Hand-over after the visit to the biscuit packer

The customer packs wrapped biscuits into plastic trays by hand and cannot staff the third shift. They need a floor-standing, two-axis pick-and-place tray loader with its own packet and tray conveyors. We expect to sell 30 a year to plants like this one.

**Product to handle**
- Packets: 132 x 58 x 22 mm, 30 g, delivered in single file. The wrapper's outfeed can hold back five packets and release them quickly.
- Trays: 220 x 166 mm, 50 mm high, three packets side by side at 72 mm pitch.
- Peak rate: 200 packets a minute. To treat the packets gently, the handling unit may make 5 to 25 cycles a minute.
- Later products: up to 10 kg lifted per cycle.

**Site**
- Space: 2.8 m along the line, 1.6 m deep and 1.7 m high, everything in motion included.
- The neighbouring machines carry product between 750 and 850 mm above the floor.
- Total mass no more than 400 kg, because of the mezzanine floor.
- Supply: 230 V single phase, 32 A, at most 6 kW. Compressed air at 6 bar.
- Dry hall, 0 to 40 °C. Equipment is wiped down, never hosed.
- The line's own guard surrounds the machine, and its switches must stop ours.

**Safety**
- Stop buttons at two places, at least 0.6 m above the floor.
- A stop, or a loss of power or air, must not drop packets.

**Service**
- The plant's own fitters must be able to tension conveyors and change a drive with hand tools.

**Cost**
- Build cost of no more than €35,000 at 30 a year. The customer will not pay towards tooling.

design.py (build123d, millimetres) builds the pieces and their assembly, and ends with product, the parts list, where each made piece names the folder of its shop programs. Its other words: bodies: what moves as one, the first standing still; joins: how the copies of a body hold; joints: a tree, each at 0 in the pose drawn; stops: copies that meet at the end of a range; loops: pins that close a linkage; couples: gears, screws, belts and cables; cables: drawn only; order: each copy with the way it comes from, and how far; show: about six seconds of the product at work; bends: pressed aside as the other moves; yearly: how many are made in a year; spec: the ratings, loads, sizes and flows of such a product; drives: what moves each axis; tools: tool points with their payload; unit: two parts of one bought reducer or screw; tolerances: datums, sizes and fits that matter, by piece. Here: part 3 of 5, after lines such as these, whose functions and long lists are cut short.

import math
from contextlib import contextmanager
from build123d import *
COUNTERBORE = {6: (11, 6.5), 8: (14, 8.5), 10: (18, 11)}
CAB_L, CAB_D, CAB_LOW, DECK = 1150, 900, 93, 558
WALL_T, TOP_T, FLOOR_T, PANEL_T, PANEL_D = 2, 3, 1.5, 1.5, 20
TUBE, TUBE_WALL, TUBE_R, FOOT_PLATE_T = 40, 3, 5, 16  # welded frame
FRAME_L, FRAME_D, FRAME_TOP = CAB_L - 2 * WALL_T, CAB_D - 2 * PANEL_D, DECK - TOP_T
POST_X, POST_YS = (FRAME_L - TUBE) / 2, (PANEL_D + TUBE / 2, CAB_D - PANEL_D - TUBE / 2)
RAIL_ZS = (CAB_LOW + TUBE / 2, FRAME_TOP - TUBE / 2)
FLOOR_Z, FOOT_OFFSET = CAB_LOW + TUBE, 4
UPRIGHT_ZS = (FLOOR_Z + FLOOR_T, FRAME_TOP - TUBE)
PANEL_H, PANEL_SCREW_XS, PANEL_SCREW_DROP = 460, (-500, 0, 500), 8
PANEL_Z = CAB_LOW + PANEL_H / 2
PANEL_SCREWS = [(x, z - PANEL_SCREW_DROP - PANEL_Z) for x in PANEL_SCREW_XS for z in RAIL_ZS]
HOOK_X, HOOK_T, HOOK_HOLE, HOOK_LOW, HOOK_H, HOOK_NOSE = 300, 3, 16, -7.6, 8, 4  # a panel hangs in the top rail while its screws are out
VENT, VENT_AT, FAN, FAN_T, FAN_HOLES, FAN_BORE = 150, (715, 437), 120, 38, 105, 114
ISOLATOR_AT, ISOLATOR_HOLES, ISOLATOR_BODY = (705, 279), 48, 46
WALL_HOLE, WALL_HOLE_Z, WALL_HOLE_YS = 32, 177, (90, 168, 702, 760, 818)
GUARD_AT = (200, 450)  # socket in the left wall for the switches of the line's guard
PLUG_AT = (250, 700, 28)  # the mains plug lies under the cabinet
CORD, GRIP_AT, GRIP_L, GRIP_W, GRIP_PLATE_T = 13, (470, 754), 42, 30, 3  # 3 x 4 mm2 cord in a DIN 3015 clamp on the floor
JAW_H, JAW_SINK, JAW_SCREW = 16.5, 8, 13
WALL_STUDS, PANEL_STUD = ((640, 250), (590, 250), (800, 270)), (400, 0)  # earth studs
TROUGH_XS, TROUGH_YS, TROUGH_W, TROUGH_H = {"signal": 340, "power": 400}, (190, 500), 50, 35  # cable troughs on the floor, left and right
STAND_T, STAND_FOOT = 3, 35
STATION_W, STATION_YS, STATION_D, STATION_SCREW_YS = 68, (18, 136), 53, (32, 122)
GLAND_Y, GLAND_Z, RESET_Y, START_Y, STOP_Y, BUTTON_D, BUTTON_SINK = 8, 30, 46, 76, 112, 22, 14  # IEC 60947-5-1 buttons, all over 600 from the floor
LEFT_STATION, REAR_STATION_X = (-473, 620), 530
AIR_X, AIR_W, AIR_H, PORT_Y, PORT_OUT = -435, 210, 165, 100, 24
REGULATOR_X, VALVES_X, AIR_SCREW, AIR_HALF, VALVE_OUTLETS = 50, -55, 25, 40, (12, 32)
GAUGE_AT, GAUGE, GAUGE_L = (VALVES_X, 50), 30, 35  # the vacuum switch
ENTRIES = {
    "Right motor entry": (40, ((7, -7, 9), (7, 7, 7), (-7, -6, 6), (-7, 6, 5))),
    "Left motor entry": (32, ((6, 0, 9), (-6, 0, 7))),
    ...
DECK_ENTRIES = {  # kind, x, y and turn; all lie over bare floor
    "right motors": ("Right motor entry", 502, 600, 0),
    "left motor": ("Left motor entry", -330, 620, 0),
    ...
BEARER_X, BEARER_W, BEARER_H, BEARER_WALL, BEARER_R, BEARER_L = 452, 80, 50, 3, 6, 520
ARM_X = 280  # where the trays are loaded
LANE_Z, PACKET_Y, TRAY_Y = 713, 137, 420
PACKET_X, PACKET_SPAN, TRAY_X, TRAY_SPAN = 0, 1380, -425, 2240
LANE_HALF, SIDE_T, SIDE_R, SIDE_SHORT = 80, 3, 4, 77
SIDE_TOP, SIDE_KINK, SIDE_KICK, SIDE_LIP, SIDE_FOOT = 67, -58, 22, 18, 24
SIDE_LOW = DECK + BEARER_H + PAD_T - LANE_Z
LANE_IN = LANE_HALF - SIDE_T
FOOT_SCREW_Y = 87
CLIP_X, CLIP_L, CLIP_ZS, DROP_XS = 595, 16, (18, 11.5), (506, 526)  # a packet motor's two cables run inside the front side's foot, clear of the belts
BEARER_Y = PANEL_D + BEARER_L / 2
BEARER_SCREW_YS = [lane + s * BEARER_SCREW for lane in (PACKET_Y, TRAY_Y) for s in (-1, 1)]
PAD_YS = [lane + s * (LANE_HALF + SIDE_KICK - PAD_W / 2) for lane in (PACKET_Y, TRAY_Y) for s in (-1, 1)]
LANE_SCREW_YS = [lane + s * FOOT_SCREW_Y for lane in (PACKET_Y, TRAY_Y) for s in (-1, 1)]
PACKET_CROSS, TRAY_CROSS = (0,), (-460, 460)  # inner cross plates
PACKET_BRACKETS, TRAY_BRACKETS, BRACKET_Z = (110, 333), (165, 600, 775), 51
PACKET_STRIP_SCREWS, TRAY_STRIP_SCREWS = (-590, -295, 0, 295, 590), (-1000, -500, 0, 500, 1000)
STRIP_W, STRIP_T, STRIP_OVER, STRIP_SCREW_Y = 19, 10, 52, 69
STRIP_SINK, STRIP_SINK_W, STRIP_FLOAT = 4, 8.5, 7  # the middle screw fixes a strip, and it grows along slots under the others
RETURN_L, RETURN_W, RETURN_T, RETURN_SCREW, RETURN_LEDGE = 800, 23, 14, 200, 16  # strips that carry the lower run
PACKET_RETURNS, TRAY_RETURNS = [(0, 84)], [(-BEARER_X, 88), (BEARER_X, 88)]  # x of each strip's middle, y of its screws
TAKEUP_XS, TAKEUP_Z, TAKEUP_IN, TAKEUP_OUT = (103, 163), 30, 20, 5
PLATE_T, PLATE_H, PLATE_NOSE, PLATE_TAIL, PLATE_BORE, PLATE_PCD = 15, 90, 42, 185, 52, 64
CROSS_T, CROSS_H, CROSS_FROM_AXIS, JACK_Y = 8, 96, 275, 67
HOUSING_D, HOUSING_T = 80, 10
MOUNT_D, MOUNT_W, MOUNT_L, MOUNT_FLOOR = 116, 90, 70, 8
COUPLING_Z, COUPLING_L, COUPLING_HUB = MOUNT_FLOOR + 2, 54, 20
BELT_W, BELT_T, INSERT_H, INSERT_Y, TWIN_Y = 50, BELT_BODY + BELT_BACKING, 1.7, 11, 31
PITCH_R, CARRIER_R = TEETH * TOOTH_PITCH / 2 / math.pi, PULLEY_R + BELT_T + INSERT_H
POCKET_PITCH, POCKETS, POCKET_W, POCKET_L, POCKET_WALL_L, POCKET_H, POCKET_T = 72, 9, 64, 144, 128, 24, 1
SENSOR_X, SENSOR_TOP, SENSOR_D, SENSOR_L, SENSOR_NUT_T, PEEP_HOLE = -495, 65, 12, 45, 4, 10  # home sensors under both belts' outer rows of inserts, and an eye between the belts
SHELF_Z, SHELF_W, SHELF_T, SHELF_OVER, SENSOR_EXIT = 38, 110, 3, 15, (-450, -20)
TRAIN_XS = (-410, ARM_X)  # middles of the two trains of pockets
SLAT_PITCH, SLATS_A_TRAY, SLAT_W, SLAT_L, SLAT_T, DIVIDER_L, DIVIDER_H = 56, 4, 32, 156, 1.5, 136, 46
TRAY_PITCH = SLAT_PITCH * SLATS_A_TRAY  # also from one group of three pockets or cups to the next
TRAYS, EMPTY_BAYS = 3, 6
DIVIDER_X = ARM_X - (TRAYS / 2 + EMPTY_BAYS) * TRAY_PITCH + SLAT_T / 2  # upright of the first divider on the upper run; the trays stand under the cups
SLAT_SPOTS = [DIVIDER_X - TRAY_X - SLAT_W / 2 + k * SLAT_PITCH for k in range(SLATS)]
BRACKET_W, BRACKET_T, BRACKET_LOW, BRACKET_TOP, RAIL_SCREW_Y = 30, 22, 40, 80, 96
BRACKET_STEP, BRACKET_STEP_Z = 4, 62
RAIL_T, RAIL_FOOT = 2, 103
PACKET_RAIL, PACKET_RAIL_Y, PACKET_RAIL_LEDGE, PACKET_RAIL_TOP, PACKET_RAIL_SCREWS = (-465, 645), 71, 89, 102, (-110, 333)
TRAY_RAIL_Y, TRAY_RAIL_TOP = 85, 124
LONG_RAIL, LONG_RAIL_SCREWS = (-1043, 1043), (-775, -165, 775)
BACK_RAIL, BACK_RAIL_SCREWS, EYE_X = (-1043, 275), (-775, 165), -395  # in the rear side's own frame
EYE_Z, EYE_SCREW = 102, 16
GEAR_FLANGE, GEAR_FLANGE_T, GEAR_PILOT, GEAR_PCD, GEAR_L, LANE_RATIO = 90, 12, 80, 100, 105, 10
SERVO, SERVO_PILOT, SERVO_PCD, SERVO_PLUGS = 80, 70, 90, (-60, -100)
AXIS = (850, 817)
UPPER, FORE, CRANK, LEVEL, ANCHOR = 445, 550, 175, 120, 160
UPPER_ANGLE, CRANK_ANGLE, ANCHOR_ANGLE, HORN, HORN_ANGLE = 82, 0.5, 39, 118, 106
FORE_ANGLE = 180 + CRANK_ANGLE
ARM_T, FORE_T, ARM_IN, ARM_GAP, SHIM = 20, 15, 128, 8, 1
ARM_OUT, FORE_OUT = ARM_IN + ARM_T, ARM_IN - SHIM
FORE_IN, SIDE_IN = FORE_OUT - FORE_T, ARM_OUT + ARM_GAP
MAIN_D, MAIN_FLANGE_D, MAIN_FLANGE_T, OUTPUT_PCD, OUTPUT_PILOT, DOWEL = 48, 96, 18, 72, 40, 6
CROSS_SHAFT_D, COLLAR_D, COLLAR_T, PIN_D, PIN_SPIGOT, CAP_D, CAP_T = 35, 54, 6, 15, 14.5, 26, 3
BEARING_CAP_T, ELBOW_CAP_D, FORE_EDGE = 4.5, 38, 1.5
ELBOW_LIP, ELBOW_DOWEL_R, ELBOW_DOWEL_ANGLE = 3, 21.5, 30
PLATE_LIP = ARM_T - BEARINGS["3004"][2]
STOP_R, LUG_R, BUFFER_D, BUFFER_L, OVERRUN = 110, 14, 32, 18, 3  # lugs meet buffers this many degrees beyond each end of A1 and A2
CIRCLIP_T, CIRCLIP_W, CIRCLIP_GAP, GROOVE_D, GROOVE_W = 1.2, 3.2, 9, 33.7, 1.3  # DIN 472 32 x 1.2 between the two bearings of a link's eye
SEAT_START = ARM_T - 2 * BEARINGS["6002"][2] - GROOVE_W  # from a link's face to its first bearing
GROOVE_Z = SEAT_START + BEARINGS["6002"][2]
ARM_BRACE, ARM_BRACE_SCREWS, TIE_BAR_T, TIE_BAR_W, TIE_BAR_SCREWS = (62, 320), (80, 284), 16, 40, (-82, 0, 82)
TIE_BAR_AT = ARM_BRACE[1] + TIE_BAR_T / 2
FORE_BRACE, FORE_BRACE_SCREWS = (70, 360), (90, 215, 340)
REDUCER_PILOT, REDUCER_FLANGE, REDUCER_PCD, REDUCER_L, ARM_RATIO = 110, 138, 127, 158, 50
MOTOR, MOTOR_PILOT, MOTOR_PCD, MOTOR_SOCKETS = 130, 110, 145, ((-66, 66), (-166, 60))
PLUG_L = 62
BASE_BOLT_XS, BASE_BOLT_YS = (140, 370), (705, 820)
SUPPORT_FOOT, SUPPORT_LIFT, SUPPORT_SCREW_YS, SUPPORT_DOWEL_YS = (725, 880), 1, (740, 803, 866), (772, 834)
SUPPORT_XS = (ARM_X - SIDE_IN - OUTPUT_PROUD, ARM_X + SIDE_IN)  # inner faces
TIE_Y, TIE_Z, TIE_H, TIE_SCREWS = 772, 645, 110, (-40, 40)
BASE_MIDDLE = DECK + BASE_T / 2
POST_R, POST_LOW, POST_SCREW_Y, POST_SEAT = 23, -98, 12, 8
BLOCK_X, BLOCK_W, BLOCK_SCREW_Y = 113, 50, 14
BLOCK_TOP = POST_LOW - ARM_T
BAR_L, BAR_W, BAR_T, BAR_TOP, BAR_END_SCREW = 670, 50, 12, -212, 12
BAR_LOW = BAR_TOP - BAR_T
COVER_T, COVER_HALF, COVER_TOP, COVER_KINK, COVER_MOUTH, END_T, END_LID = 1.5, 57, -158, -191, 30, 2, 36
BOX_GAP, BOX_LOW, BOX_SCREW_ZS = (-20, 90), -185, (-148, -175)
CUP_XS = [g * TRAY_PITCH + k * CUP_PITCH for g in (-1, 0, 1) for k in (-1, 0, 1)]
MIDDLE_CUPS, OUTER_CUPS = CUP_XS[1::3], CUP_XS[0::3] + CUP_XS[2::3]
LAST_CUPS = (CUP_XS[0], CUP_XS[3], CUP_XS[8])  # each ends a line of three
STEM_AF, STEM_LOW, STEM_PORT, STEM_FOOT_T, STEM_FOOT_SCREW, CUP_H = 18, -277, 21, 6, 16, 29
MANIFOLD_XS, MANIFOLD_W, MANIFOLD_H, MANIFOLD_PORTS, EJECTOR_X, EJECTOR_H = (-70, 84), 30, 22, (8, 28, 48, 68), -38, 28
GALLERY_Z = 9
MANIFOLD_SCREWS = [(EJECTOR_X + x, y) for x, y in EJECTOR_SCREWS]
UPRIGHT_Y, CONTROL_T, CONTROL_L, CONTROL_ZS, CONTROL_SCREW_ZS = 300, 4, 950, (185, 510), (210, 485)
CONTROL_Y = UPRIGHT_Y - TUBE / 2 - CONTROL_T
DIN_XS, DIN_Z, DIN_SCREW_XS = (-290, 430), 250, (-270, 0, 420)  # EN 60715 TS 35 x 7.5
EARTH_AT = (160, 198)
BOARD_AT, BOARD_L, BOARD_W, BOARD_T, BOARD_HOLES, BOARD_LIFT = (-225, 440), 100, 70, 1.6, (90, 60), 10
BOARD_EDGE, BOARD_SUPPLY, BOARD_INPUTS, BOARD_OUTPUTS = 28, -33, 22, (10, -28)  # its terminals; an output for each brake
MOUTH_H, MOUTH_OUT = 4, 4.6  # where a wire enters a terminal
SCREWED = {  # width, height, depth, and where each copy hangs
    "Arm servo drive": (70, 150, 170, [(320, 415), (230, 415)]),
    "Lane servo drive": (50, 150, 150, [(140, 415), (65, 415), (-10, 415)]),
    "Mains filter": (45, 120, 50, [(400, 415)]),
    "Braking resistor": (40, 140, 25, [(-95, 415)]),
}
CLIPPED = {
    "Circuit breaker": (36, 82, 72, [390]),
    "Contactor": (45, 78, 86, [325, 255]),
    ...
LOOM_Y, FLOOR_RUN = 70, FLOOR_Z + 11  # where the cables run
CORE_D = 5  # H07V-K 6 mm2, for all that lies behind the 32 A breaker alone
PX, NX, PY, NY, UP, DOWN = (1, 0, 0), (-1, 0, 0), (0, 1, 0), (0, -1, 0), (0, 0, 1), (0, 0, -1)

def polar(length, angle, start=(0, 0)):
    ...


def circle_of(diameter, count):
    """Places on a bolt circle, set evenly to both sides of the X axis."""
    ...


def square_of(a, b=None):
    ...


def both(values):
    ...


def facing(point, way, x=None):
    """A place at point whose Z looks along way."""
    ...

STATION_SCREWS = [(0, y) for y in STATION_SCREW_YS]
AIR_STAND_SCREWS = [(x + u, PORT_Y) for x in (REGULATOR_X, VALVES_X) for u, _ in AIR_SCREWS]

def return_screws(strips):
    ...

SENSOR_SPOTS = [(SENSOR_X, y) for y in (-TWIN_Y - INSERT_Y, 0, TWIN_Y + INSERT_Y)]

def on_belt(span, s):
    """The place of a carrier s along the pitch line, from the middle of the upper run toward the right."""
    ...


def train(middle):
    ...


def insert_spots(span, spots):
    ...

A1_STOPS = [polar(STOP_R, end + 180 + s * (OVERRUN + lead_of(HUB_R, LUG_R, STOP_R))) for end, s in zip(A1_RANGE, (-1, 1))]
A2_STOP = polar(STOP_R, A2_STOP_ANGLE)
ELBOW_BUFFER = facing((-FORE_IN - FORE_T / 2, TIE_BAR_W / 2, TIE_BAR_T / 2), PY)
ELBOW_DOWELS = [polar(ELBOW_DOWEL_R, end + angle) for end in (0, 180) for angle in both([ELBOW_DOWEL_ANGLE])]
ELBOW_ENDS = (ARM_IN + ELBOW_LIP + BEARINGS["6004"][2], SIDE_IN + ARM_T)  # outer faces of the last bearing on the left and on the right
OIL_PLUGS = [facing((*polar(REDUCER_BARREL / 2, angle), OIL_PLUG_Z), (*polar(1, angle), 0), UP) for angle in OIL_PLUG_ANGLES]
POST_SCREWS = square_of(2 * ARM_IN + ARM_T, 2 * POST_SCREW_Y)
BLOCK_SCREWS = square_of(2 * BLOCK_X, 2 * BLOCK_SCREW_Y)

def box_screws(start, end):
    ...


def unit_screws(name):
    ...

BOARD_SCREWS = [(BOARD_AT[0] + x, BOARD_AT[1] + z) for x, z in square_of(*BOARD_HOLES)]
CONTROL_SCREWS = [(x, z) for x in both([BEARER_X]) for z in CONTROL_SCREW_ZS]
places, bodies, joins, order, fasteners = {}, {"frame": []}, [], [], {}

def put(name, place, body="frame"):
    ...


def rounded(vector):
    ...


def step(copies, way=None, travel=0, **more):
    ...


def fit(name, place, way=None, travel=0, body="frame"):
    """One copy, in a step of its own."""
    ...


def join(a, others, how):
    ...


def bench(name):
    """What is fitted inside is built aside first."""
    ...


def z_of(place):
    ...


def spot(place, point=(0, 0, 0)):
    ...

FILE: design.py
def against(way):
    return tuple(-v for v in way)


def screws(kind, m, length, spots, body="frame", travel=None, then=None, spread=0, lock=False, strong=False):
    """Screws whose heads lie at spots, all from one side; they come round a corner by then, or one by one from spread beside their circle."""
    name = f"{kind} screw M{m}x{length}" + " class 12.9" * strong + " with thread lock" * lock
    fasteners[name] = {"bought": {"Cap": "ISO4762", "Button": "ISO7380", "Countersunk": "ISO10642", "Hexagon": "ISO4017"}[kind] + f" M{m}x{length}", "finish": "blackened steel" if strong else "stainless steel"}
    way, travel = Vector(z_of(spots[0])), travel or length + 2
    copies = [put(name, p, body) for p in spots]
    if spread:
        middle = sum((p.position for p in spots), Vector()) / len(spots)
        for copy, p in zip(copies, spots):
            step(copy, path=[rounded(way * travel), rounded((p.position - middle).normalized() * spread)])
    elif then:
        step(copies, path=[rounded(way * travel), list(then)])
    else:
        step(copies, way, travel)


def over(place, z, spots):
    return [place * Pos(x, y, z) for x, y in spots]


def under(place, z, spots):
    return [place * facing((x, y, z), DOWN) for x, y in spots]


def bearing(size, place, way, travel, inner_body, outer_body):
    return step([put(f"Bearing {size} inner", place, inner_body), put(f"Bearing {size} outer", place, outer_body)], way, travel)


def weld_nuts(spots, onto, aside=None):
    nuts = [put("Nut M6", p) for p in spots]
    way = z_of(spots[0])
    join(onto, step(nuts, path=[rounded(Vector(way) * 3), rounded(aside)]) if aside else step(nuts, way, 30), "weld")


def rivet_nuts(spots, into):
    join(into, step([put("Rivet nut", p) for p in spots], z_of(spots[0]), 20), "crimp")


def earth_stud(place, onto):
    """A welded stud with its lug and nut; gives the start of the lead and a point that it heads for."""
    way = z_of(place)
    join(fit("Earth stud", place, way, 20), onto, "weld")
    fit("Stud lug", place * Pos(0, 0, 2), way, 20)
    fit("Nut M6", place * Pos(0, 0, 3), way, 20)
    return [spot(place, (17, 0, 4.6)), spot(place, (42, 0, 4.6))]


HERE = Location()
TURN = Rot(0, 0, 180)

# The cabinet's frame is TIG welded, with the floor laid in before its upper rails, then the top and walls are welded to it.
posts = {}
for x in both([POST_X]):
    for y in POST_YS:
        with bench(f"post {len(posts) + 1}") as name:
            post = fit("Post", facing((x, y, (FRAME_TOP + CAB_LOW + FOOT_PLATE_T) / 2), PX, UP))
            join(post, fit("Foot plate", Pos(x, y, CAB_LOW) * (HERE if x > 0 else TURN), DOWN, 20), "weld")
        posts[x, y] = post
        step(name, UP if len(posts) > 1 else None, 20)
rails, uprights = {}, {}
for z in RAIL_ZS:
    if z > FLOOR_Z:
        middle = fit("Long rail", Pos(0, UPRIGHT_Y, RAIL_ZS[0]), UP, 60)
        join(middle, [rails[x, RAIL_ZS[0]] for x in both([POST_X])], "weld")
        floor = fit("Floor", Pos(0, CAB_D / 2, FLOOR_Z), UP, 440)
        join(floor, list(rails.values()), "weld")
        join(floor, step([put("Cable trough", Pos(x, sum(TROUGH_YS) / 2, FLOOR_Z + FLOOR_T)) for x in both(TROUGH_XS.values())], UP, 40), "weld")
    for y, turn in zip(POST_YS, (HERE, TURN)):
        rails[y, z] = fit("Long rail", Pos(0, y, z) * turn, NY if y < CAB_D / 2 else PY, 50)
        join(rails[y, z], [posts[x, y] for x in both([POST_X])], "weld")
    for x in both([POST_X]):
        rails[x, z] = fit("End rail", facing((x, CAB_D / 2, z), UP, PY), PX if x > 0 else NX, 50)
        join(rails[x, z], [posts[x, y] for y in POST_YS], "weld")
for name, x in [("Bearer rail", x) for x in both([BEARER_X])] + [("Arm rail", x) for x in BASE_BOLT_XS]:
    rail = fit(name, facing((x, CAB_D / 2, RAIL_ZS[1]), UP, PY), UP, 50)
    join(rail, [rails[y, RAIL_ZS[1]] for y in POST_YS], "weld")
    if name == "Bearer rail":
        uprights[x] = fit("Upright", facing((x, UPRIGHT_Y, sum(UPRIGHT_ZS) / 2), NY, UP), PX if x > 0 else NX, 160)
        join(uprights[x], [rail, floor], "weld")
top = fit("Top plate", Pos(0, 0, FRAME_TOP), UP, 20)
join(top, [rails[k, RAIL_ZS[1]] for k in (*POST_YS, *both([POST_X]))], "weld")
STATIONS = [facing((*LEFT_STATION, DECK), NX, NY), facing((REAR_STATION_X, CAB_D - PANEL_D, DECK), PY, NX)]
AIR = facing((AIR_X, CAB_D - PANEL_D, DECK), PY, NX)
join(top, step([put("Air stand", AIR), *[put("Station stand", p) for p in STATIONS]], UP, 20), "weld")
walls = {}
for s, name in ((1, "Right wall"), (-1, "Left wall")):
    walls[s] = fit(name, facing((s * (FRAME_L + WALL_T) / 2 - WALL_T / 2, 0, 0), PX), (s, 0, 0), 20)
    join(walls[s], [posts[s * POST_X, y] for y in POST_YS], "weld")
for y, s in zip(POST_YS, (-1, 1)):
    for z in RAIL_ZS:
        rivet_nuts([facing((x, y + s * TUBE / 2, z - PANEL_SCREW_DROP), (0, s, 0)) for x in PANEL_SCREW_XS], rails[y, z])
for x, upright in uprights.items():
    rivet_nuts([facing((x, UPRIGHT_Y - TUBE / 2, z), NY) for z in CONTROL_SCREW_ZS], upright)
wall_earths = [earth_stud(facing((FRAME_L / 2, *at), NX, DOWN), walls[1]) for at in WALL_STUDS]
GRIP = Pos(*GRIP_AT, FLOOR_Z + FLOOR_T + GRIP_PLATE_T + JAW_H)
join(fit("Grip plate", Pos(*GRIP_AT, FLOOR_Z + FLOOR_T), UP, 20), floor, "weld")
for turn in (Rot(180, 0, 0), HERE):
    fit("Cord grip", GRIP * turn, UP, 20)
screws("Cap", 6, 25, over(GRIP, JAW_H - JAW_SINK, [(0, y) for y in both([JAW_SCREW])]))
for k, (x, y) in enumerate((x, y) for x in both([POST_X + FOOT_OFFSET]) for y in POST_YS):
    with bench(f"foot {k + 1}") as name:
        step([put("Foot pad", Pos(x, y, 0)), put("Foot stem", Pos(x, y, 0))])
        fit("Nut M16", Pos(x, y, CAB_LOW - 14.8), UP, 50)
    step(name, DOWN, 40)


def on_wall(s, at):
    """A place on the outside of the right or left wall, with Y up."""
    return facing((s * CAB_L / 2, *at), (s, 0, 0), (0, s, 0))


for s in (1, -1):
    vent = on_wall(s, VENT_AT)
    fit("Vent", vent, (s, 0, 0), 20)
    if s > 0:
        fit("Fan", vent * facing((0, 0, -WALL_T), DOWN), NX, 50)
        screws("Cap", 4, 50, under(vent, -WALL_T - FAN_T, square_of(FAN_HOLES)))
    else:
        screws("Button", 4, 12, under(vent, -WALL_T, square_of(FAN_HOLES)), travel=60, then=(0, 300, 0))
isolator = on_wall(1, ISOLATOR_AT)
step([put("Isolator", isolator), put("Isolator knob", isolator, "isolator knob")], PX, 70)
screws("Button", 4, 10, under(isolator, -WALL_T, square_of(ISOLATOR_HOLES)), travel=80, then=(0, 300, 0))
fit("Guard socket", on_wall(-1, GUARD_AT), NX, 50)
fit("Guard socket nut", on_wall(-1, GUARD_AT) * facing((0, 0, -WALL_T), DOWN), PX, 50)
for name, y in zip(("Wall grommet", "Wall grommet", "Blind grommet", "Mains grommet", "Blind grommet"), WALL_HOLE_YS):
    join(fit(name, on_wall(1, (y, WALL_HOLE_Z)), PX, 10), walls[1], "snap")
entries = {key: Pos(x, y, DECK) * Rot(0, 0, turn) for key, (_, x, y, turn) in DECK_ENTRIES.items()}
for key, place in entries.items():
    join(fit(DECK_ENTRIES[key][0], place, UP, 10), top, "snap")

# The control stations and the air set stand outside the cabinet.
for place in STATIONS:
    buttons = [put(name, place * Pos(0, y, STATION_D)) for name, y in (("Stop button", STOP_Y), ("Start button", START_Y), ("Reset button", RESET_Y))]
    step([put("Control station", place), *buttons], z_of(place), 20)
    screws("Button", 4, 10, under(place, -STAND_T, STATION_SCREWS))
step([put("Filter regulator", AIR * Pos(REGULATOR_X, PORT_Y, 0)), put("Solenoid valves", AIR * Pos(VALVES_X, PORT_Y, 0))], PY, 20)
screws("Button", 4, 10, under(AIR, -STAND_T, AIR_STAND_SCREWS))
join(fit("Vacuum switch", AIR * Pos(*GAUGE_AT), PY, 45), "Air stand-1", "snap")

# Control plate
CONTROL = facing((0, CONTROL_Y, 0), NY)
with bench("controls") as controls:
    fit("Control plate", CONTROL)
    din = fit("DIN rail", CONTROL * Pos(0, DIN_Z, 0), NY, 10)
    screws("Button", 4, 6, over(CONTROL, 1, [(x, DIN_Z) for x in DIN_SCREW_XS]))
    for name, (*_, spots) in SCREWED.items():
        step([put(name, p) for p in over(CONTROL, 0, spots)], NY, 20)
    screws("Button", 4, 6, over(CONTROL, 2, [p for name in SCREWED for p in unit_screws(name)]))
    for name, (*_, xs) in CLIPPED.items():
        join(din, step([put(name, CONTROL * Pos(x, DIN_Z, 0)) for x in xs], NY, 20), "snap")
    fit("Earth lug", CONTROL * Pos(*EARTH_AT), NY, 10)
    screws("Button", 4, 6, over(CONTROL, 1, [EARTH_AT]))
    step([put("Board spacer", p) for p in over(CONTROL, 0, BOARD_SCREWS)], NY, 10)
    fit("Output board", CONTROL * Pos(*BOARD_AT, BOARD_LIFT), NY, 20)
    screws("Cap", 3, 6, over(CONTROL, BOARD_LIFT + BOARD_T, BOARD_SCREWS))
step(controls, NY, 320)
screws("Button", 6, 16, over(CONTROL, 0, CONTROL_SCREWS))

# Lanes
PACKET_LANE, TRAY_LANE = Pos(PACKET_X, PACKET_Y, LANE_Z), Pos(TRAY_X, TRAY_Y, LANE_Z)
lane_drives, servo_plugs = {}, {}


def lane_side(place, name, brackets):
    """A side plate, with nuts welded on for the bearers' and the rail brackets' screws."""
    side, inward = fit(name, place), (place * Pos(0, 40, 0)).position - place.position
    weld_nuts([Pos(x, *spot(place, (0, -FOOT_SCREW_Y, SIDE_LOW + SIDE_T))[1:]) for x in both([BEARER_X])], side, inward)
    weld_nuts([place * facing((x, -LANE_IN, BRACKET_Z), PY) for x in brackets], side)
    return side


def lane_frame(lane, span, names, inner, front_brackets, rear_brackets):
    """Gives the front side, the rear side and the left cross plate."""
    side = lane_side(lane, names[0], front_brackets)
    spots = [(s * (span / 2 - CROSS_FROM_AXIS), s) for s in (-1, 1)] + [(x, 1) for x in inner]
    plates = step([put("Cross plate", lane * facing((x, 0, 0), (-s, 0, 0))) for x, s in spots], PY, 20)
    with bench(f"rear {names[0].lower()}") as rear:
        other = lane_side(lane * TURN, names[1], rear_brackets)
    step(rear, PY, 30)
    for plate in plates:
        join(plate, [side, other], "weld")
    return side, other, plates[0]

def lane_end(lane, span, s, body, drive, keyed, idler=None):
    """The shaft at the left (s = -1) or right end; drive is the side that its motor is on, keyed the y of its keyed pulley."""
    centre, z = lane * Pos(s * span / 2, 0, 0), drive or -1
    shaft_place = centre * facing((0, 0, 0), (0, z, 0), (-z, 0, 0))
    with bench(body) as end:
        shaft = fit("Drive shaft" if drive else "Tail shaft", shaft_place, body=body)
        fit("Shaft key", shaft_place, UP, 10, body)
        wheel = fit("Pulley", shaft_place * Pos(0, 0, keyed * z), (0, -1 if keyed < 0 else 1, 0), 150, body)
        join(wheel, shaft, "clamp")
        if idler:
            hub = put("Idler hub", shaft_place * Pos(0, 0, -keyed * z), body)
            step([hub, put("Idler", shaft_place * Pos(0, 0, -keyed * z), idler)], (0, 1 if keyed < 0 else -1, 0), 120)
            join(hub, shaft, "clamp")
        for side in (-1, 1):
            way = (0, side, 0)
            face = centre * facing((0, side * LANE_IN, 0), way, (-side, 0, 0))
            inner, _ = bearing("6004", face * Pos(0, 0, -PLATE_T), way, 55, body, "frame")
            join(inner, shaft, "press")
            fit("Bearing plate", centre * facing((0, side * LANE_IN, 0), way, (-s, 0, 0)), way, 55)
            fit("Drive mount" if side == drive else "Bearing housing", face, way, 55)
            if side == drive:
                screws("Cap", 6, 20, over(face, MOUNT_FLOOR, circle_of(PLATE_PCD, 4)), travel=85)
            else:
                screws("Cap", 6, 16, over(face, HOUSING_T - COUNTERBORE[6][1], circle_of(PLATE_PCD, 4)))
    step(end, (s, 0, 0), 120)
    for side in (-1, 1):
        spots = [centre * facing((-s * x, side * LANE_HALF, h), (0, side, 0)) for x in TAKEUP_XS for h in both([TAKEUP_Z])]
        step([put("Take-up washer", p) for p in spots], (0, side, 0), 10)
        screws("Cap", 8, 20, [p * Pos(0, 0, 4) for p in spots])
        with bench(f"{body} jack screw {'front' if side < 0 else 'rear'}") as jack:
            screws("Hexagon", 8, 110, [centre * facing((-s * (PLATE_TAIL + 110), side * JACK_Y, 0), (-s, 0, 0))])
            fit("Nut M8", centre * facing((-s * (CROSS_FROM_AXIS + CROSS_T), side * JACK_Y, 0), (-s, 0, 0)), (s, 0, 0), 110)
        step(jack, (-s, 0, 0), 100)
    if drive:
        way, face = (0, drive, 0), centre * facing((0, drive * LANE_IN, 0), (0, drive, 0), (-drive, 0, 0))
        gear, rotor = face * Pos(0, 0, MOUNT_L), body + " rotor"
        coupling = fit("Coupling", face * Pos(0, 0, COUPLING_Z), way, 65, body)
        _, output, sun = step([put("Gearbox case", gear), put("Gearbox output", gear, body), put("Gearbox input", gear, rotor)], way, 40)
        join(coupling, [shaft, output], "clamp")
        screws("Cap", 6, 25, over(gear, GEAR_FLANGE_T, circle_of(GEAR_PCD, 4)), spread=40)
        motor = facing(spot(gear, (0, 0, GEAR_L)), against(way), (-s, 0, 0))
        _, stator, cap, turning = step([put("Servo flange", motor), put("Servo stator", motor), put("Servo cap", motor), put("Servo rotor", motor, rotor)], way, 40)
        join(sun, turning, "clamp")
        screws("Cap", 5, 20, under(motor, -8, circle_of(SERVO_PCD, 4)))
        sockets = [motor * facing((SERVO / 2, 0, h), PX) for h in SERVO_PLUGS]
        for plug, socket in zip(step([put("Servo plug", p) for p in sockets], (-s, 0, 0), 12), (stator, cap)):
            join(plug, socket, "press")  # pushed on and latched
        lane_drives[body], servo_plugs[body] = (stator, turning, sun, output), [spot(p, (0, 0, 14)) for p in sockets]
    return spot(centre)


def lane_strips(lane, name, xs, return_name, returns):
    for side, s in ((lane, 1), (lane * TURN, -1)):
        fit(name, side * Pos(0, STRIP_W / 2 - LANE_HALF, SIDE_TOP), UP, 15)
        screws("Button", 4, 10, over(side, SIDE_TOP + STRIP_T - STRIP_SINK, [(x, -STRIP_SCREW_Y) for x in xs]), lock=True)
        step([put(return_name, side * Pos(x, RETURN_LEDGE - RETURN_W / 2 - y, SIDE_LOW + SIDE_T)) for x, y in returns], path=[[0, 40 * s, 0], [0, 0, -40]])
        screws("Button", 4, 12, under(side, SIDE_LOW, return_screws(returns)))


def carriers(items):
    """Screws (name, place, places of its inserts, thickness) to a belt; those that lie the same way go on together."""
    ways, copies = {}, [put(name, place) for name, place, _, _ in items]
    for copy, (_, place, inserts, t) in zip(copies, items):
        ways.setdefault(tuple(round(v, 4) for v in z_of(place)), {})[copy] = [p * Pos(0, 0, t) for p in inserts]
    for way, alike in sorted(ways.items(), key=lambda entry: entry[0] != DOWN):
        if way == DOWN:
            step(alike, path=[[0, 0, -0.5], [-TRAY_SPAN - TRAY_PITCH, 0, 0]])
        else:
            step(alike, way, 12)
        screws("Button", 4, 6, [p for heads in alike.values() for p in heads], lock=True)
    return copies


def guide(side, name, xs):
    brackets = [side * facing((x, -LANE_HALF, 0), NY) for x in xs]
    step([put("Rail bracket", p) for p in brackets], z_of(brackets[0]), 20)
    screws("Cap", 6, 20, [p * Pos(0, BRACKET_Z, BRACKET_T - BRACKET_STEP - COUNTERBORE[6][1]) for p in brackets])
    fit(name, side, UP, 20)
    screws("Cap", 5, 10, over(side, BRACKET_TOP + RAIL_T, [(x, -RAIL_SCREW_Y) for x in xs]))


SENSOR_ENTRY = PACKET_LANE * facing((SENSOR_EXIT[0], LANE_HALF, SENSOR_EXIT[1]), PY, UP)
with bench("packet lane") as packet_lane:
    front, rear, plate = lane_frame(PACKET_LANE, PACKET_SPAN, ("Packet side", "Rear packet side"), PACKET_CROSS, PACKET_RAIL_SCREWS, against(PACKET_RAIL_SCREWS))
    join(fit("Sensor shelf", PACKET_LANE * Pos(0, 0, SHELF_Z), UP, 40), plate, "weld")
    step([put(name, p) for name, p in zip(("Home sensor", "Packet eye", "Home sensor"), over(PACKET_LANE, SENSOR_TOP, SENSOR_SPOTS))], UP, 30)
    for z, way in ((SHELF_Z + SHELF_T, UP), (SHELF_Z - SENSOR_NUT_T, DOWN)):
        step([put("Sensor nut", p) for p in over(PACKET_LANE, z, SENSOR_SPOTS)], way, 30)
    join(fit("Sensor entry", SENSOR_ENTRY, PY, 10), rear, "snap")
    join(front, step([put("Foot grommet", p) for p in under(PACKET_LANE, SIDE_LOW, [(x, -FOOT_SCREW_Y) for x in both(DROP_XS)])], DOWN, 10), "snap")
    for s in (-1, 1):
        fit("Cable clip", PACKET_LANE * Pos(s * CLIP_X, -FOOT_SCREW_Y, SIDE_LOW + SIDE_T), (s, 0, 0), 30)
    screws("Button", 4, 8, under(PACKET_LANE, SIDE_LOW, [(x, -FOOT_SCREW_Y) for x in both([CLIP_X])]))
    LEFT_AXIS = lane_end(PACKET_LANE, PACKET_SPAN, -1, "front belt", -1, -TWIN_Y, "rear idler")
    RIGHT_AXIS = lane_end(PACKET_LANE, PACKET_SPAN, 1, "rear belt", -1, TWIN_Y, "front idler")
    for name, y in (("Front belt", -TWIN_Y), ("Rear belt", TWIN_Y)):
        step(put(name, PACKET_LANE * Pos(0, y, 0)), in_place="threaded")
    lane_strips(PACKET_LANE, "Packet strip", PACKET_STRIP_SCREWS, "Packet return strip", PACKET_RETURNS)
    for middle, y, turn in zip(TRAIN_XS, (-TWIN_Y, TWIN_Y), (HERE, TURN)):
        carriers([("Pocket", PACKET_LANE * on_belt(PACKET_SPAN, s) * turn, [PACKET_LANE * Pos(0, y, 0) * p for p in insert_spots(PACKET_SPAN, [s])], POCKET_T) for s in train(middle)])
    guide(PACKET_LANE, "Packet rail", PACKET_RAIL_SCREWS)
    guide(PACKET_LANE * Pos(sum(PACKET_RAIL_SCREWS), 0, 0) * TURN, "Packet rail", PACKET_RAIL_SCREWS)

EYE = TRAY_LANE * TURN * facing((EYE_X, -TRAY_RAIL_Y - RAIL_T, EYE_Z), NY)
with bench("tray lane") as tray_lane:
    lane_frame(TRAY_LANE, TRAY_SPAN, ("Tray side", "Tray side"), TRAY_CROSS, LONG_RAIL_SCREWS, BACK_RAIL_SCREWS)
    TAIL_AXIS = lane_end(TRAY_LANE, TRAY_SPAN, -1, "tray tail", None, 0)
    TRAY_AXIS = lane_end(TRAY_LANE, TRAY_SPAN, 1, "tray belt", 1, 0)
    step(put("Tray belt", TRAY_LANE), in_place="threaded")
    lane_strips(TRAY_LANE, "Tray strip", TRAY_STRIP_SCREWS, "Return strip", TRAY_RETURNS)
    slats = carriers([("Slat" if k % SLATS_A_TRAY else "Divider", TRAY_LANE * on_belt(TRAY_SPAN, s), [TRAY_LANE * p for p in insert_spots(TRAY_SPAN, [s])], SLAT_T) for k, s in enumerate(SLAT_SPOTS)])
    guide(TRAY_LANE, "Long tray rail", LONG_RAIL_SCREWS)
    guide(TRAY_LANE * TURN, "Back tray rail", BACK_RAIL_SCREWS)
    fit("Photo-eye", EYE, PY, 10)
    screws("Cap", 3, 6, over(EYE, 4, [(x, 0) for x in both([EYE_SCREW])]))

with bench("lanes") as lanes:
    for x in both([BEARER_X]):
        bearer = fit("Bearer", facing((x, BEARER_Y, DECK + BEARER_H / 2), UP, PY), UP if x > 0 else None, 20)
        join(bearer, step([put("Bearer pad", Pos(x, y, DECK + BEARER_H) * Rot(0, 0, 180 * k)) for k, y in enumerate(PAD_YS)], UP, 10), "weld")
        weld_nuts(over(HERE, DECK + BEARER_WALL, [(x, y) for y in BEARER_SCREW_YS]), bearer)
    step(packet_lane, UP, 40)
    step(tray_lane, UP, 260)
    screws("Cap", 6, 20, under(HERE, DECK + BEARER_H - BEARER_WALL, [(x, y) for x in both([BEARER_X]) for y in LANE_SCREW_YS]), travel=70)
step(lanes, UP, 20)
for ys, way_out in ((BEARER_SCREW_YS[:2], -250), (BEARER_SCREW_YS[2:], 600)):
    screws("Cap", 6, 16, under(HERE, FRAME_TOP - TUBE_WALL, [(x, y) for x in both([BEARER_X]) for y in ys]), travel=56, then=(0, way_out, 0))

# Arm
ELBOW = polar(UPPER, UPPER_ANGLE, AXIS)
WRIST = polar(FORE, FORE_ANGLE, ELBOW)
CRANK_PIN, TAIL_PIN = polar(CRANK, CRANK_ANGLE, AXIS), polar(CRANK, CRANK_ANGLE, ELBOW)
ANCHOR_PIN, REAR_PIN = polar(ANCHOR, ANCHOR_ANGLE, AXIS), polar(ANCHOR, ANCHOR_ANGLE, ELBOW)
TOP_PIN, WRIST_PIN = polar(LEVEL, 90, ELBOW), polar(LEVEL, 90, WRIST)
HEAD = Pos(ARM_X, *WRIST)


def on_arm(x, pivot, s=1, angle=0):
    """A place on a pivot, x from the arm's middle, with Z toward the right (s = 1) or the left and X at angle."""
    return facing((ARM_X + x, *pivot), (s, 0, 0), (0, *polar(1, angle)))


def across_arm(pivot, angle):
    return on_arm(0, pivot, 1, angle) * Rot(-90, 0, 0)


def pin(name, x, pivot, s, body, t=ARM_T):
    """A pin that stands out toward s from the face at x of a plate t thick."""
    place = on_arm(x, pivot, s)
    fit(name, place, (s, 0, 0), 20, body)
    fit("Pin cap", on_arm(x - s * t, pivot, -s), (-s, 0, 0), 5, body)
    screws("Cap", 6, round(t / 5) * 4 + 4, [on_arm(x - s * (t + CAP_T), pivot, -s)], body, lock=True)


def link_bearings(link_copy, x, pivot, s, body, pin_body):
    """Fills the seat that runs from the face at x toward s: a circlip, then a bearing from each side, with a shim between their inner rings."""
    seat = on_arm(x, pivot, s)
    join(fit("Circlip", seat * Pos(0, 0, GROOVE_Z), (s, 0, 0), 15, body), link_copy, "snap")
    join(bearing("6002", seat * Pos(0, 0, SEAT_START), (-s, 0, 0), 15, pin_body, body)[1], link_copy, "press")
    fit("Shim ring", seat * Pos(0, 0, GROOVE_Z), (s, 0, 0), 15, pin_body)
    join(bearing("6002", seat * Pos(0, 0, GROOVE_Z + GROOVE_W), (s, 0, 0), 15, pin_body, body)[1], link_copy, "press")


def bearing_cap(x, pivot, s, body, name="Bearing cap"):
    fit(name, on_arm(x, pivot, s), (s, 0, 0), 10, body)
    screws("Countersunk", 6, 16, [on_arm(x + s * BEARING_CAP_T, pivot, s)], body, lock=True)


def end_stop(s, at):
    """A link pin in the right (s = 1) or left support, with a buffer in place of bearings."""
    x, pivot = SUPPORT_XS[s > 0] - ARM_X, (AXIS[0] + at[0], AXIS[1] + at[1])
    pin("Link pin", x, pivot, -s, "frame")
    fit("Shim ring", on_arm(x - s * (ARM_GAP + SEAT_START), pivot, -s), (-s, 0, 0), 22)
    fit("Buffer", on_arm(x - s * (ARM_GAP + ARM_T - BUFFER_L), pivot, -s), (-s, 0, 0), 20)
    bearing_cap(x - s * (ARM_GAP + ARM_T), pivot, -s, "frame")


def dowel(size, place, way, travel, into, body="frame"):
    join(fit(f"Dowel {size}", place, way, travel, body), into, "press")


def reducer(s, body, angle):
    place = on_arm(SUPPORT_XS[s > 0] + s * ARM_T - ARM_X, AXIS, s, 90 - 90 * s)
    parts = [put(name, place) for name in ("Reducer housing", "Reducer gear case", "Reducer adapter")]
    parts += [put("Reducer output", facing(spot(place), (s, 0, 0), (0, *polar(1, angle))), body), put("Reducer input", place, body + " rotor")]
    step(parts + [put("Reducer plug", place * p) for p in OIL_PLUGS], (s, 0, 0), 35)
    screws("Cap", 5, 20, over(place, 10, circle_of(REDUCER_PCD, 8)), spread=40, strong=True)
    return place, parts[3], parts[4]


forearm_sides = {}
for s, name in ((-1, "Left forearm plate"), (1, "Right forearm plate")):
    with bench(name.lower()) as forearm_sides[s]:
        plate = fit(name, on_arm(s * FORE_OUT, ELBOW, -s, FORE_ANGLE), body="forearm")
        join(bearing("6004", on_arm(s * FORE_IN, WRIST, s), (-s, 0, 0), 15, "wrist", "forearm")[1], plate, "press")
        if s < 0:
            pin("Short pin", -FORE_OUT, TAIL_PIN, -1, "forearm", FORE_T)

with bench("upper arm brace") as arm_brace:
    fit("Upper arm brace", across_arm(AXIS, UPPER_ANGLE), body="upper arm")
    bar_place = facing((ARM_X, *polar(ARM_BRACE[1], UPPER_ANGLE, AXIS)), (0, *polar(1, UPPER_ANGLE)), PX)
    fit("Tie bar", bar_place, z_of(bar_place), 10, "upper arm")
    screws("Cap", 6, 30, over(bar_place, TIE_BAR_T - COUNTERBORE[6][1], [(x, 0) for x in TIE_BAR_SCREWS]), "upper arm")
    fit("Elbow buffer", bar_place * ELBOW_BUFFER, z_of(bar_place * ELBOW_BUFFER), 10, "upper arm")

arm_plates, arm_sides = {s: on_arm(s * ARM_IN, AXIS, s, UPPER_ANGLE) for s in (1, -1)}, {}
for s, place in arm_plates.items():
    with bench(f"{'right' if s > 0 else 'left'} upper arm plate") as arm_sides[s]:
        plate = fit("Upper arm plate", place, body="upper arm")
        join(bearing("6004", on_arm(s * (ARM_IN + ELBOW_LIP), ELBOW, s), (s, 0, 0), 20, "forearm", "upper arm")[1], plate, "press")

with bench("linkage") as linkage:
    step(forearm_sides[-1])
    fit("Forearm brace", across_arm(ELBOW, FORE_ANGLE), PX, 10, "forearm")
    elbow_shaft = fit("Elbow shaft", on_arm(0, ELBOW, 1, FORE_ANGLE), PX, 50, "forearm")
    for s in (-1, 1):
        if s > 0:
            fit("Wrist shaft", on_arm(0, WRIST), PX, 50, "wrist")
        fit("Shaft collar", on_arm(s * (FORE_IN - COLLAR_T), WRIST, s), PX, 75, "wrist")
    step(forearm_sides[1], PX, 70)
    for s in (-1, 1):
        side = on_arm(s * FORE_OUT, ELBOW, s, FORE_ANGLE)
        screws("Cap", 6, 20, over(side, -COUNTERBORE[6][1], [(x, 0) for x in FORE_BRACE_SCREWS]), "forearm")
        join(elbow_shaft, step([put("Dowel 6x20", p, "forearm") for p in over(side, -FORE_T - COLLAR_T, ELBOW_DOWELS)], (s, 0, 0), 25), "press")
        step([put("Shaft spacer", on_arm(s * (FORE_OUT - ELBOW_LIP), WRIST, s), "wrist"), put("Shaft spacer", side, "forearm")], (s, 0, 0), 55)
    step(arm_sides[1], PX, 55)
    main_shaft = fit("Main shaft", on_arm(0, AXIS, 1, UPPER_ANGLE), NX, 30, "upper arm")
    step(arm_brace, NX, 10)
    step(arm_sides[-1], NX, 55)
    dowel("6x30", arm_plates[-1] * Pos(OUTPUT_PCD / 2, 0, ARM_T - 31), NX, 35, plate, "upper arm")
    dowel("6x45", arm_plates[1] * Pos(OUTPUT_PCD / 2, 0, 1 - MAIN_FLANGE_T), PX, 45, main_shaft, "upper arm")
    for place in arm_plates.values():
        screws("Cap", 6, 25, over(place, ARM_T - COUNTERBORE[6][1], [(x, 0) for x in (*ARM_BRACE_SCREWS, TIE_BAR_AT)]), "upper arm")
    bearing_cap(-ELBOW_ENDS[0], ELBOW, -1, "forearm", "Elbow cap")
    join(bearing("6203", on_arm(-ARM_OUT, AXIS), NX, 15, "crank", "upper arm")[1], plate, "press")

links = {}
for name, x, s, angle, ends in (
    ("Push link", -ARM_OUT, 1, UPPER_ANGLE, ((CRANK_PIN, "crank"), (TAIL_PIN, "forearm"))),
    ("Rear link", SIDE_IN + ARM_T + ARM_GAP, 1, UPPER_ANGLE, ((ANCHOR_PIN, "frame"), (REAR_PIN, "elbow plate"))),
    ("Top link", FORE_OUT, -1, FORE_ANGLE, ((TOP_PIN, "elbow plate"), (WRIST_PIN, "wrist"))),
):
    with bench(name.lower()) as links[name]:
        bar = fit(name, on_arm(x, ends[0][0], s, angle), body=name.lower())
        for pivot, pin_body in ends:
            opposed = pivot == TAIL_PIN
            link_bearings(bar, x + ARM_T * opposed, pivot, -s if opposed else s, name.lower(), pin_body)

with bench("elbow plate") as elbow_plate:
    plate = fit("Elbow plate", on_arm(SIDE_IN, ELBOW), body="elbow plate")
    join(bearing("3004", on_arm(SIDE_IN + PLATE_LIP, ELBOW), PX, 25, "forearm", "elbow plate")[1], plate, "press")
    pin("Link pin", SIDE_IN + ARM_T, REAR_PIN, 1, "elbow plate")
    pin("Long pin", SIDE_IN, TOP_PIN, -1, "elbow plate")

reducers = {}
with bench("crank drive") as crank_drive:
    left_support = fit("Left support", facing((SUPPORT_XS[0] - ARM_T, *AXIS), PX))
    end_stop(-1, A2_STOP)
    reducers["crank"] = reducer(-1, "crank", CRANK_ANGLE)
    crank_place = on_arm(-SIDE_IN - ARM_T, AXIS, 1, CRANK_ANGLE)
    with bench("crank") as crank_group:
        crank = fit("Crank", crank_place, body="crank")
        join(fit("Crank stub", crank_place * Pos(0, 0, ARM_T), PX, 30, "crank"), crank, "press")
        pin("Link pin", -SIDE_IN, CRANK_PIN, 1, "crank")
    step(crank_group, PX, 15)
    dowel("6x30", crank_place * Pos(OUTPUT_PCD / 2, 0, ARM_T - 29), PX, 35, crank, "crank")
    screws("Cap", 8, 25, over(crank_place, ARM_T - COUNTERBORE[8][1], circle_of(OUTPUT_PCD, 8)), "crank")

with bench("wrist base") as wrist_base:
    fit("Wrist base", HEAD * Pos(0, 0, BLOCK_TOP), body="wrist")
    step([put("Head block", HEAD * facing((x, 0, 0), PX, UP), "wrist") for x in both([BLOCK_X])], DOWN, 10)
    screws("Cap", 6, 35, over(HEAD, POST_LOW, BLOCK_SCREWS), "wrist")
    for name, turn, cut in (("Left box cover", HERE, (None, BOX_GAP[0])), ("Right box cover", HERE, (BOX_GAP[1], None)), ("Rear box cover", TURN, (None, None))):
        place = HEAD * turn * facing((0, -BLOCK_W / 2, 0), NY)
        fit(name, place, z_of(place), 10, "wrist")
        screws("Button", 4, 8, over(place, COVER_T, box_screws(*cut)), "wrist")

with bench("bar cover") as bar_cover:
    halves = step([put("Bar cover", HEAD * turn, "wrist") for turn in (HERE, TURN)])
    cover_ends = [HEAD * turn * facing((-BAR_L / 2 - END_T, 0, 0), PX) for turn in (HERE, TURN)]
    for place in cover_ends:
        join(fit("Cover end", place, against(z_of(place)), 40, "wrist"), halves, "weld")

with bench("cup head") as cup_head:
    fit("Cup bar", HEAD * Pos(0, 0, BAR_LOW), body="wrist")
    step([put("Middle stem", p, "wrist") for p in over(HEAD, STEM_LOW, [(x, 0) for x in MIDDLE_CUPS])], DOWN, 10)
    screws("Cap", 6, 16, over(HEAD, BAR_TOP - COUNTERBORE[6][1], [(x, 0) for x in MIDDLE_CUPS]), "wrist", lock=True)
    for k, x in enumerate(OUTER_CUPS):
        with bench(f"outer stem {k + 1}") as stem:
            fit("Outer stem", HEAD * Pos(x, 0, STEM_LOW), body="wrist")
            fit("Stem foot", HEAD * Pos(x, 0, BAR_LOW), UP, 10, "wrist")
            screws("Countersunk", 6, 16, [HEAD * Pos(x, 0, BAR_LOW - 0.1)], "wrist", lock=True)
        step(stem, DOWN, 10)
    screws("Cap", 5, 16, under(HEAD, BAR_LOW - STEM_FOOT_T, [(x + u, 0) for x in OUTER_CUPS for u in both([STEM_FOOT_SCREW])]), "wrist")
    fit("Manifold", HEAD * Pos(0, 0, BAR_TOP), UP, 10, "wrist")
    for x, way in zip(MANIFOLD_XS, (NX, PX)):
        fit("Gallery plug", HEAD * facing((x, 0, BAR_TOP + GALLERY_Z), way), way, 10, "wrist")
    fit("Ejector", HEAD * Pos(EJECTOR_X, 0, BAR_TOP + MANIFOLD_H), UP, 10, "wrist")
    screws("Cap", 4, 50, over(HEAD, BAR_TOP + MANIFOLD_H + EJECTOR_H - 10, MANIFOLD_SCREWS), "wrist")
    step([put("Push-in fitting", p, "wrist") for p in over(HEAD, BAR_TOP + MANIFOLD_H, [(x, 0) for x in MANIFOLD_PORTS])], UP, 10)
    step(bar_cover, UP, 80)
    for place in cover_ends:
        screws("Button", 4, 10, under(place, 0, [(x, BAR_TOP - BAR_T / 2) for x in both([BAR_END_SCREW])]), "wrist")
    step([put("Push-in fitting" if x in LAST_CUPS else "Push-in tee", HEAD * facing((x, -STEM_AF / 2, STEM_LOW + STEM_PORT), NY), "wrist") for x in CUP_XS], NY, 10)
    for place in over(HEAD, STEM_LOW, [(x, 0) for x in CUP_XS]):
        step([put(name, place, "wrist") for name in ("Cup fitting", "Cup bellows", "Cup lip")], DOWN, 10)


def fix_support(s):
    """Dowels and screws go in from the side, so that a support comes off with the base left on the deck."""
    x, way = SUPPORT_XS[s > 0], (s, 0, 0)
    for y in SUPPORT_DOWEL_YS:
        dowel("8x24", facing((x - s * 12, y, BASE_MIDDLE), way), way, 36, base)
    screws("Cap", 10, 40, [facing((x + s * ARM_T, y, BASE_MIDDLE), way) for y in SUPPORT_SCREW_YS], strong=True)


def fix_tie(s):
    x = SUPPORT_XS[s > 0] + s * (ARM_T - COUNTERBORE[8][1])
    screws("Cap", 8, 25, [facing((x, TIE_Y, TIE_Z + z), (s, 0, 0)) for z in TIE_SCREWS])


arm_drives, motor_plugs = {}, {}
with bench("arm unit") as arm_unit:
    base = fit("Arm base", Pos(0, 0, DECK))
    fit("Right support", facing((SUPPORT_XS[1], *AXIS), PX), PX, 10)
    fix_support(1)
    fit("Support tie", facing((sum(SUPPORT_XS) / 2, TIE_Y + ARM_T / 2, TIE_Z), NY), NX, 10)
    fix_tie(1)
    pin("Link pin", SIDE_IN + ARM_T, ANCHOR_PIN, 1, "frame")
    for at in A1_STOPS:
        end_stop(1, at)
    reducers["upper arm"] = reducer(1, "upper arm", UPPER_ANGLE)
    step(linkage, NX, 15)
    screws("Cap", 8, 50, over(on_arm(ARM_IN - MAIN_FLANGE_T, AXIS, -1, UPPER_ANGLE), 0, circle_of(OUTPUT_PCD, 8)), "upper arm", spread=30)
    screws("Cap", 10, 25, over(arm_plates[-1], ARM_T - COUNTERBORE[10][1], circle_of(OUTPUT_PCD, 8)), "upper arm")
    step(links["Push link"], NX, 25)
    bearing_cap(-ARM_OUT, TAIL_PIN, -1, "forearm")
    step(crank_drive, NX, 60)
    fix_support(-1)
    fix_tie(-1)
    bearing_cap(-ARM_IN, CRANK_PIN, 1, "crank")
    fit("Elbow spacer", on_arm(ELBOW_ENDS[0], ELBOW), PX, 35, "forearm")
    step(elbow_plate, PX, 80)
    bearing_cap(ELBOW_ENDS[1], ELBOW, 1, "forearm", "Elbow cap")
    step(links["Rear link"], PX, 25)
    for pivot, body in ((ANCHOR_PIN, "frame"), (REAR_PIN, "elbow plate")):
        bearing_cap(SIDE_IN + 2 * ARM_T + ARM_GAP, pivot, 1, body)
    for s, name in ((-1, "Left wrist post"), (1, "Right wrist post")):
        fit(name, on_arm(s * ARM_OUT, WRIST, -s, 90), (s, 0, 0), 15, "wrist")
        screws("Cap", 8, 20, [on_arm(s * (ARM_OUT - 7), WRIST, s)], "wrist", lock=True)
    step(wrist_base, DOWN, 10)
    screws("Cap", 6, 35, under(HEAD, BLOCK_TOP, POST_SCREWS), "wrist")
    pin("Short pin", ARM_IN, WRIST_PIN, -1, "wrist")
    step(links["Top link"], NX, 25)
    for pivot, body in ((TOP_PIN, "elbow plate"), (WRIST_PIN, "wrist")):
        bearing_cap(FORE_OUT - ARM_T, pivot, -1, body)
    step(cup_head, DOWN, 70)
    screws("Cap", 6, 25, under(HEAD, BAR_LOW, BLOCK_SCREWS), "wrist")
    for body, (place, output, sun) in reducers.items():
        way = z_of(place)
        motor = facing(spot(place, (0, 0, REDUCER_L)), against(way), NY)
        stator, rotor = step([put("Arm motor", motor), put("Arm rotor", place * Pos(0, 0, REDUCER_L) * Rot(0, 180, 0), body + " rotor")], way, 60)
        join(sun, rotor, "clamp")
        screws("Cap", 8, 30, under(motor, -14, circle_of(MOTOR_PCD, 4)))
        sockets = [motor * facing((x, 0, z), PX) for z, x in MOTOR_SOCKETS]
        step([put("Motor plug", p) for p in sockets], NY, 15)
        arm_drives[body], motor_plugs[body] = (stator, rotor, sun, output), [spot(p, (0, 0, PLUG_L)) for p in sockets]
step(arm_unit, UP, 20)
screws("Cap", 12, 25, under(HERE, FRAME_TOP - TUBE_WALL, [(x, y) for x in BASE_BOLT_XS for y in BASE_BOLT_YS]), travel=65, then=(0, 350, 0))

panel_earths = []
for name, place in (("front panel", facing((0, 0, PANEL_Z), PY, NX)), ("rear panel", facing((0, CAB_D, PANEL_Z), NY))):
    with bench(name) as group:
        panel = fit("Panel", place)
        for boss in step([put("Panel boss", p) for p in over(place, PANEL_T, PANEL_SCREWS)], z_of(place), 25):
            join(boss, panel, "weld")
        join(panel, step([put("Panel hook", place * facing((x, RAIL_ZS[1] - PANEL_Z, PANEL_T), NX, UP)) for x in both([HOOK_X])], z_of(place), 25), "weld")
        panel_earths.append(earth_stud(place * Pos(PANEL_STUD[0] * (1 if panel_earths else -1), PANEL_STUD[1], PANEL_T) * Rot(0, 0, -90), panel))
    step(group, path=[[0, 0, HOOK_NOSE + 0.5], rounded(Vector(z_of(place)) * -35)])
    screws("Button", 6, 30, under(place, 0, PANEL_SCREWS))

fit("Mains plug", facing(PLUG_AT, NX), PY, 300)

# The work: three trays between dividers, and seventeen packets in their pockets.
for k in range(EMPTY_BAYS, EMPTY_BAYS + TRAYS):
    tray = fit("Tray", Pos(DIVIDER_X + (k + 0.5) * TRAY_PITCH - SLAT_T / 2, TRAY_Y, LANE_Z + CARRIER_R + SLAT_T), UP, 60)
    join(tray, [slats[k * SLATS_A_TRAY + j] for j in (1, 2, 3)], "rests")
for k, s in list(enumerate(train(TRAIN_XS[0]) + train(TRAIN_XS[1])))[1:]:
    packet = fit("Orange packet" if k < POCKETS else "Green packet", PACKET_LANE * on_belt(PACKET_SPAN, s) * Pos(0, 0, POCKET_T), UP, 40)
    join(packet, f"Pocket-{k + 1}", "rests")


# ---------------------------------------------------------------- cables and hoses
def cable(d, corners, finish="black rubber", body="frame"):
    """A lead along corners (x, y, z), rounded at each as widely as there is room, to ten diameters or to a fourth number."""
    spots, wanted = [Vector(c[:3]) for c in corners], [c[3] if len(c) > 3 else 10 * d for c in corners]
    legs = [b - a for a, b in zip(spots, spots[1:])]
    back = [0] + [r * math.tan(math.radians(a.get_angle(b)) / 2) for r, a, b in zip(wanted[1:], legs, legs[1:])] + [0]
    through = [(spots[0], legs[0])]
    for k in range(1, len(spots) - 1):
        room = min(1, *(0.98 * legs[j].length / max(back[j] + back[j + 1], 1e-6) for j in (k - 1, k)))
        for leg, s in ((legs[k - 1], -1), (legs[k], 1)):
            point = spots[k] + leg.normalized() * (s * room * back[k])
            if (point - through[-1][0]).length > 3:
                through.append((point, leg))
    if (spots[-1] - through[-1][0]).length < 3:
        through.pop()
    through.append((spots[-1], legs[-1]))
    return {"d": d, "finish": finish, "through": [[body, [round(v, 2) for v in p], [round(v, 4) for v in way.normalized()]] for p, way in through]}


def hose(d, points, finish="#2c35a0 plastic"):
    """A hose that sweeps through points (x, y, z, body); the first and last legs give its directions at the ends."""
    spots = [Vector(p[:3]) for p in points]
    legs = [(b - a).normalized() for a, b in zip(spots, spots[1:])]
    ways = [legs[0], legs[0], *((a + b).normalized() for a, b in zip(legs[1:-2], legs[2:-1])), legs[-1], legs[-1]]
    return {"d": d, "finish": finish, "through": [[p[3], [round(v, 2) for v in p[:3]], [round(v, 4) for v in way]] for p, way in zip(points, ways)]}


def terminal(name, copy=0, u=0, v=0):
    """A point on the front of a unit on the control plate."""
    _, _, depth, spots = {**SCREWED, **CLIPPED}[name]
    x, z = spots[copy] if name in SCREWED else (spots[copy], DIN_Z)
    return (x + u, CONTROL_Y - depth, z + v)


def wire(d, a, b, finish="grey plastic"):
    """From one terminal to another, across the front of the units."""
    deep = max(a[2], b[2]) > 330 and max(a[0], b[0]) > -40 or max(a[1], b[1]) < 140
    y = LOOM_Y + 2 if deep else min(a[1], b[1], CONTROL_Y - 115) - 4 * d - 6
    return cable(d, [a, (a[0], y, a[2]), (b[0], y, b[2]), b], finish)

def board_wire(a, u, s, finish="grey plastic"):
    """Into the mouth of a terminal at the output board's lower (s = -1) or upper edge."""
    x, y, z = BOARD_AT[0] + u, CONTROL_Y - BOARD_LIFT - BOARD_T - MOUTH_H, BOARD_AT[1] + s * (BOARD_EDGE + MOUTH_OUT)
    return cable(4, [a, (a[0], LOOM_Y + 2, a[2]), (x, LOOM_Y + 2, z + 25 * s), (x, y, z + 25 * s, 16), (x, y, z)], finish)


def mains_pair(a, b):
    """Live and neutral, each a single core of 6 mm2."""
    return [wire(CORE_D, (a[0] + u, *a[1:]), (b[0] + u, *b[1:]), finish) for u, finish in ((-4, "#6b4226 plastic"), (4, "#2a56b0 plastic"))]


laid = {}


def to_rear(a, d, kind, s):
    """From a terminal down to the floor, and along the left (s = -1) or right trough of its kind, beside the cables that lie there."""
    laid[kind, s] = laid.get((kind, s), 2 * FLOOR_T) + d + 1
    x = s * (TROUGH_XS[kind] - TROUGH_W / 2 + laid[kind, s] - d / 2)
    return [a, (a[0], LOOM_Y - 20, a[2], 4 * d), (x, LOOM_Y + 10, FLOOR_RUN, 5 * d), (x, TROUGH_YS[1] + 50, FLOOR_RUN, 4 * d)]


def entry_port(key, k):
    """x and y of a deck entry's port, and the diameter of its cable."""
    u, v, d = ENTRIES[DECK_ENTRIES[key][0]][1][k]
    return (*spot(entries[key], (u, v, 0))[:2], d)


def deck_cable(a, kind, key, k, high, onward, finish="black rubber"):
    """From a terminal through a trough and up through port k of an entry; it turns off at high, and goes onward."""
    x, y, d = entry_port(key, k)
    rising = [(x, y, FLOOR_RUN, 5 * d), (x, y, high, min(10 * d, high - DECK - 5))]
    cables.append(cable(d, to_rear(a, d, kind, 1 if x > 0 else -1) + rising + onward, finish))


def on_cable(a, b, *pieces):
    """Sets pieces (name, how far from a) on a cable's straight run from a to b; gives the run's points."""
    way = (Vector(b[:3]) - Vector(a[:3])).normalized()
    spots = [Vector(a[:3]) + way * along for _, along in pieces]
    for (name, _), at in zip(pieces, spots):
        fit(name, facing(at, way, way.cross(Vector(PY))), way, 5)
    return [a, *map(tuple, spots), b]


DRIVES = {"upper arm": ("Arm servo drive", 0), "crank": ("Arm servo drive", 1), "tray belt": ("Lane servo drive", 0), "rear belt": ("Lane servo drive", 1), "front belt": ("Lane servo drive", 2)}
KINDS, GREY, YELLOW, RED, PE = ("power", "signal"), "grey plastic", "yellow plastic", "#c0281e plastic", "#9bb52b plastic"
cables = []

# Arm motors: power with brake cores, and encoder with its battery
for k, kind in enumerate(KINDS):
    x, y, z = motor_plugs["upper arm"][k]
    droop = [(705, 672, 622), (795, 610, 622), (752, 625, 745), (x, y - 45, z)]
    if kind == "signal":
        droop = [(700, 695, 634), *on_cable((x + 9, y - 33, 608, 35), (x + 3, y - 33, z, 24), ("Cable sleeve", 64), ("Encoder battery", 98), ("Cable sleeve", 160))]
    deck_cable(terminal(*DRIVES["upper arm"], 14 - 28 * k, -58), kind, "right motors", k, 622, droop + [(x, y, z)])
    x, y, z = motor_plugs["crank"][k]
    droop = on_cable((x - 30, y - 70, 690, 40), (x, y - 45, z, 36), *[("Encoder battery", 55)] * (kind == "signal"))
    deck_cable(terminal(*DRIVES["crank"], 14 - 28 * k, -58), kind, "left motor", k, 640, droop + [(x, y, z)])

# Lane motors: power and encoder. Those of the packet lane rise beside the bearers into the front side's foot, and leave it by a clip.
for k, kind in enumerate(KINDS):
    x, y, z = servo_plugs["tray belt"][k]
    deck_cable(terminal(*DRIVES["tray belt"], 10 - 20 * k, -58), kind, "right motors", 2 + k, 650 + 14 * k, [(x - 45, y, z), (x, y, z)])
    for body, s in (("front belt", -1), ("rear belt", 1)):
        x, y, z = servo_plugs[body][k]
        a, (u, v, d) = terminal(*DRIVES[body], 10 - 20 * k, -58), entry_port(body, k)
        drop, side, foot = s * DROP_XS[k], PACKET_Y - FOOT_SCREW_Y, LANE_Z + SIDE_LOW
        high, mouth = foot + SIDE_T + CLIP_ZS[k], s * (PACKET_SPAN / 2 - SIDE_SHORT + 3 * d + 2)
        inside = [a, (a[0], v - 14 * k, a[2] - 8 * k), (u, v, a[2] - 8 * k), (u, v, DECK + 16, 20), (drop, side, foot - 14, 20), (drop, side, high, 3 * d), (mouth, side, high, 3 * d)]
        sag = [[(-616, -60, 650), (x + 42, y + 14, z)], [(-626, -10, 620), (-620, -90, 602), (-608, -150, 632), (x + 36, y + 8, z - 4)]][k] if s < 0 else [(628 - 8 * k, -90, 690), (x - 26 - 10 * k, y + 4, z)]
        cables.append(cable(d, inside + sag + [(x, y, z)]))
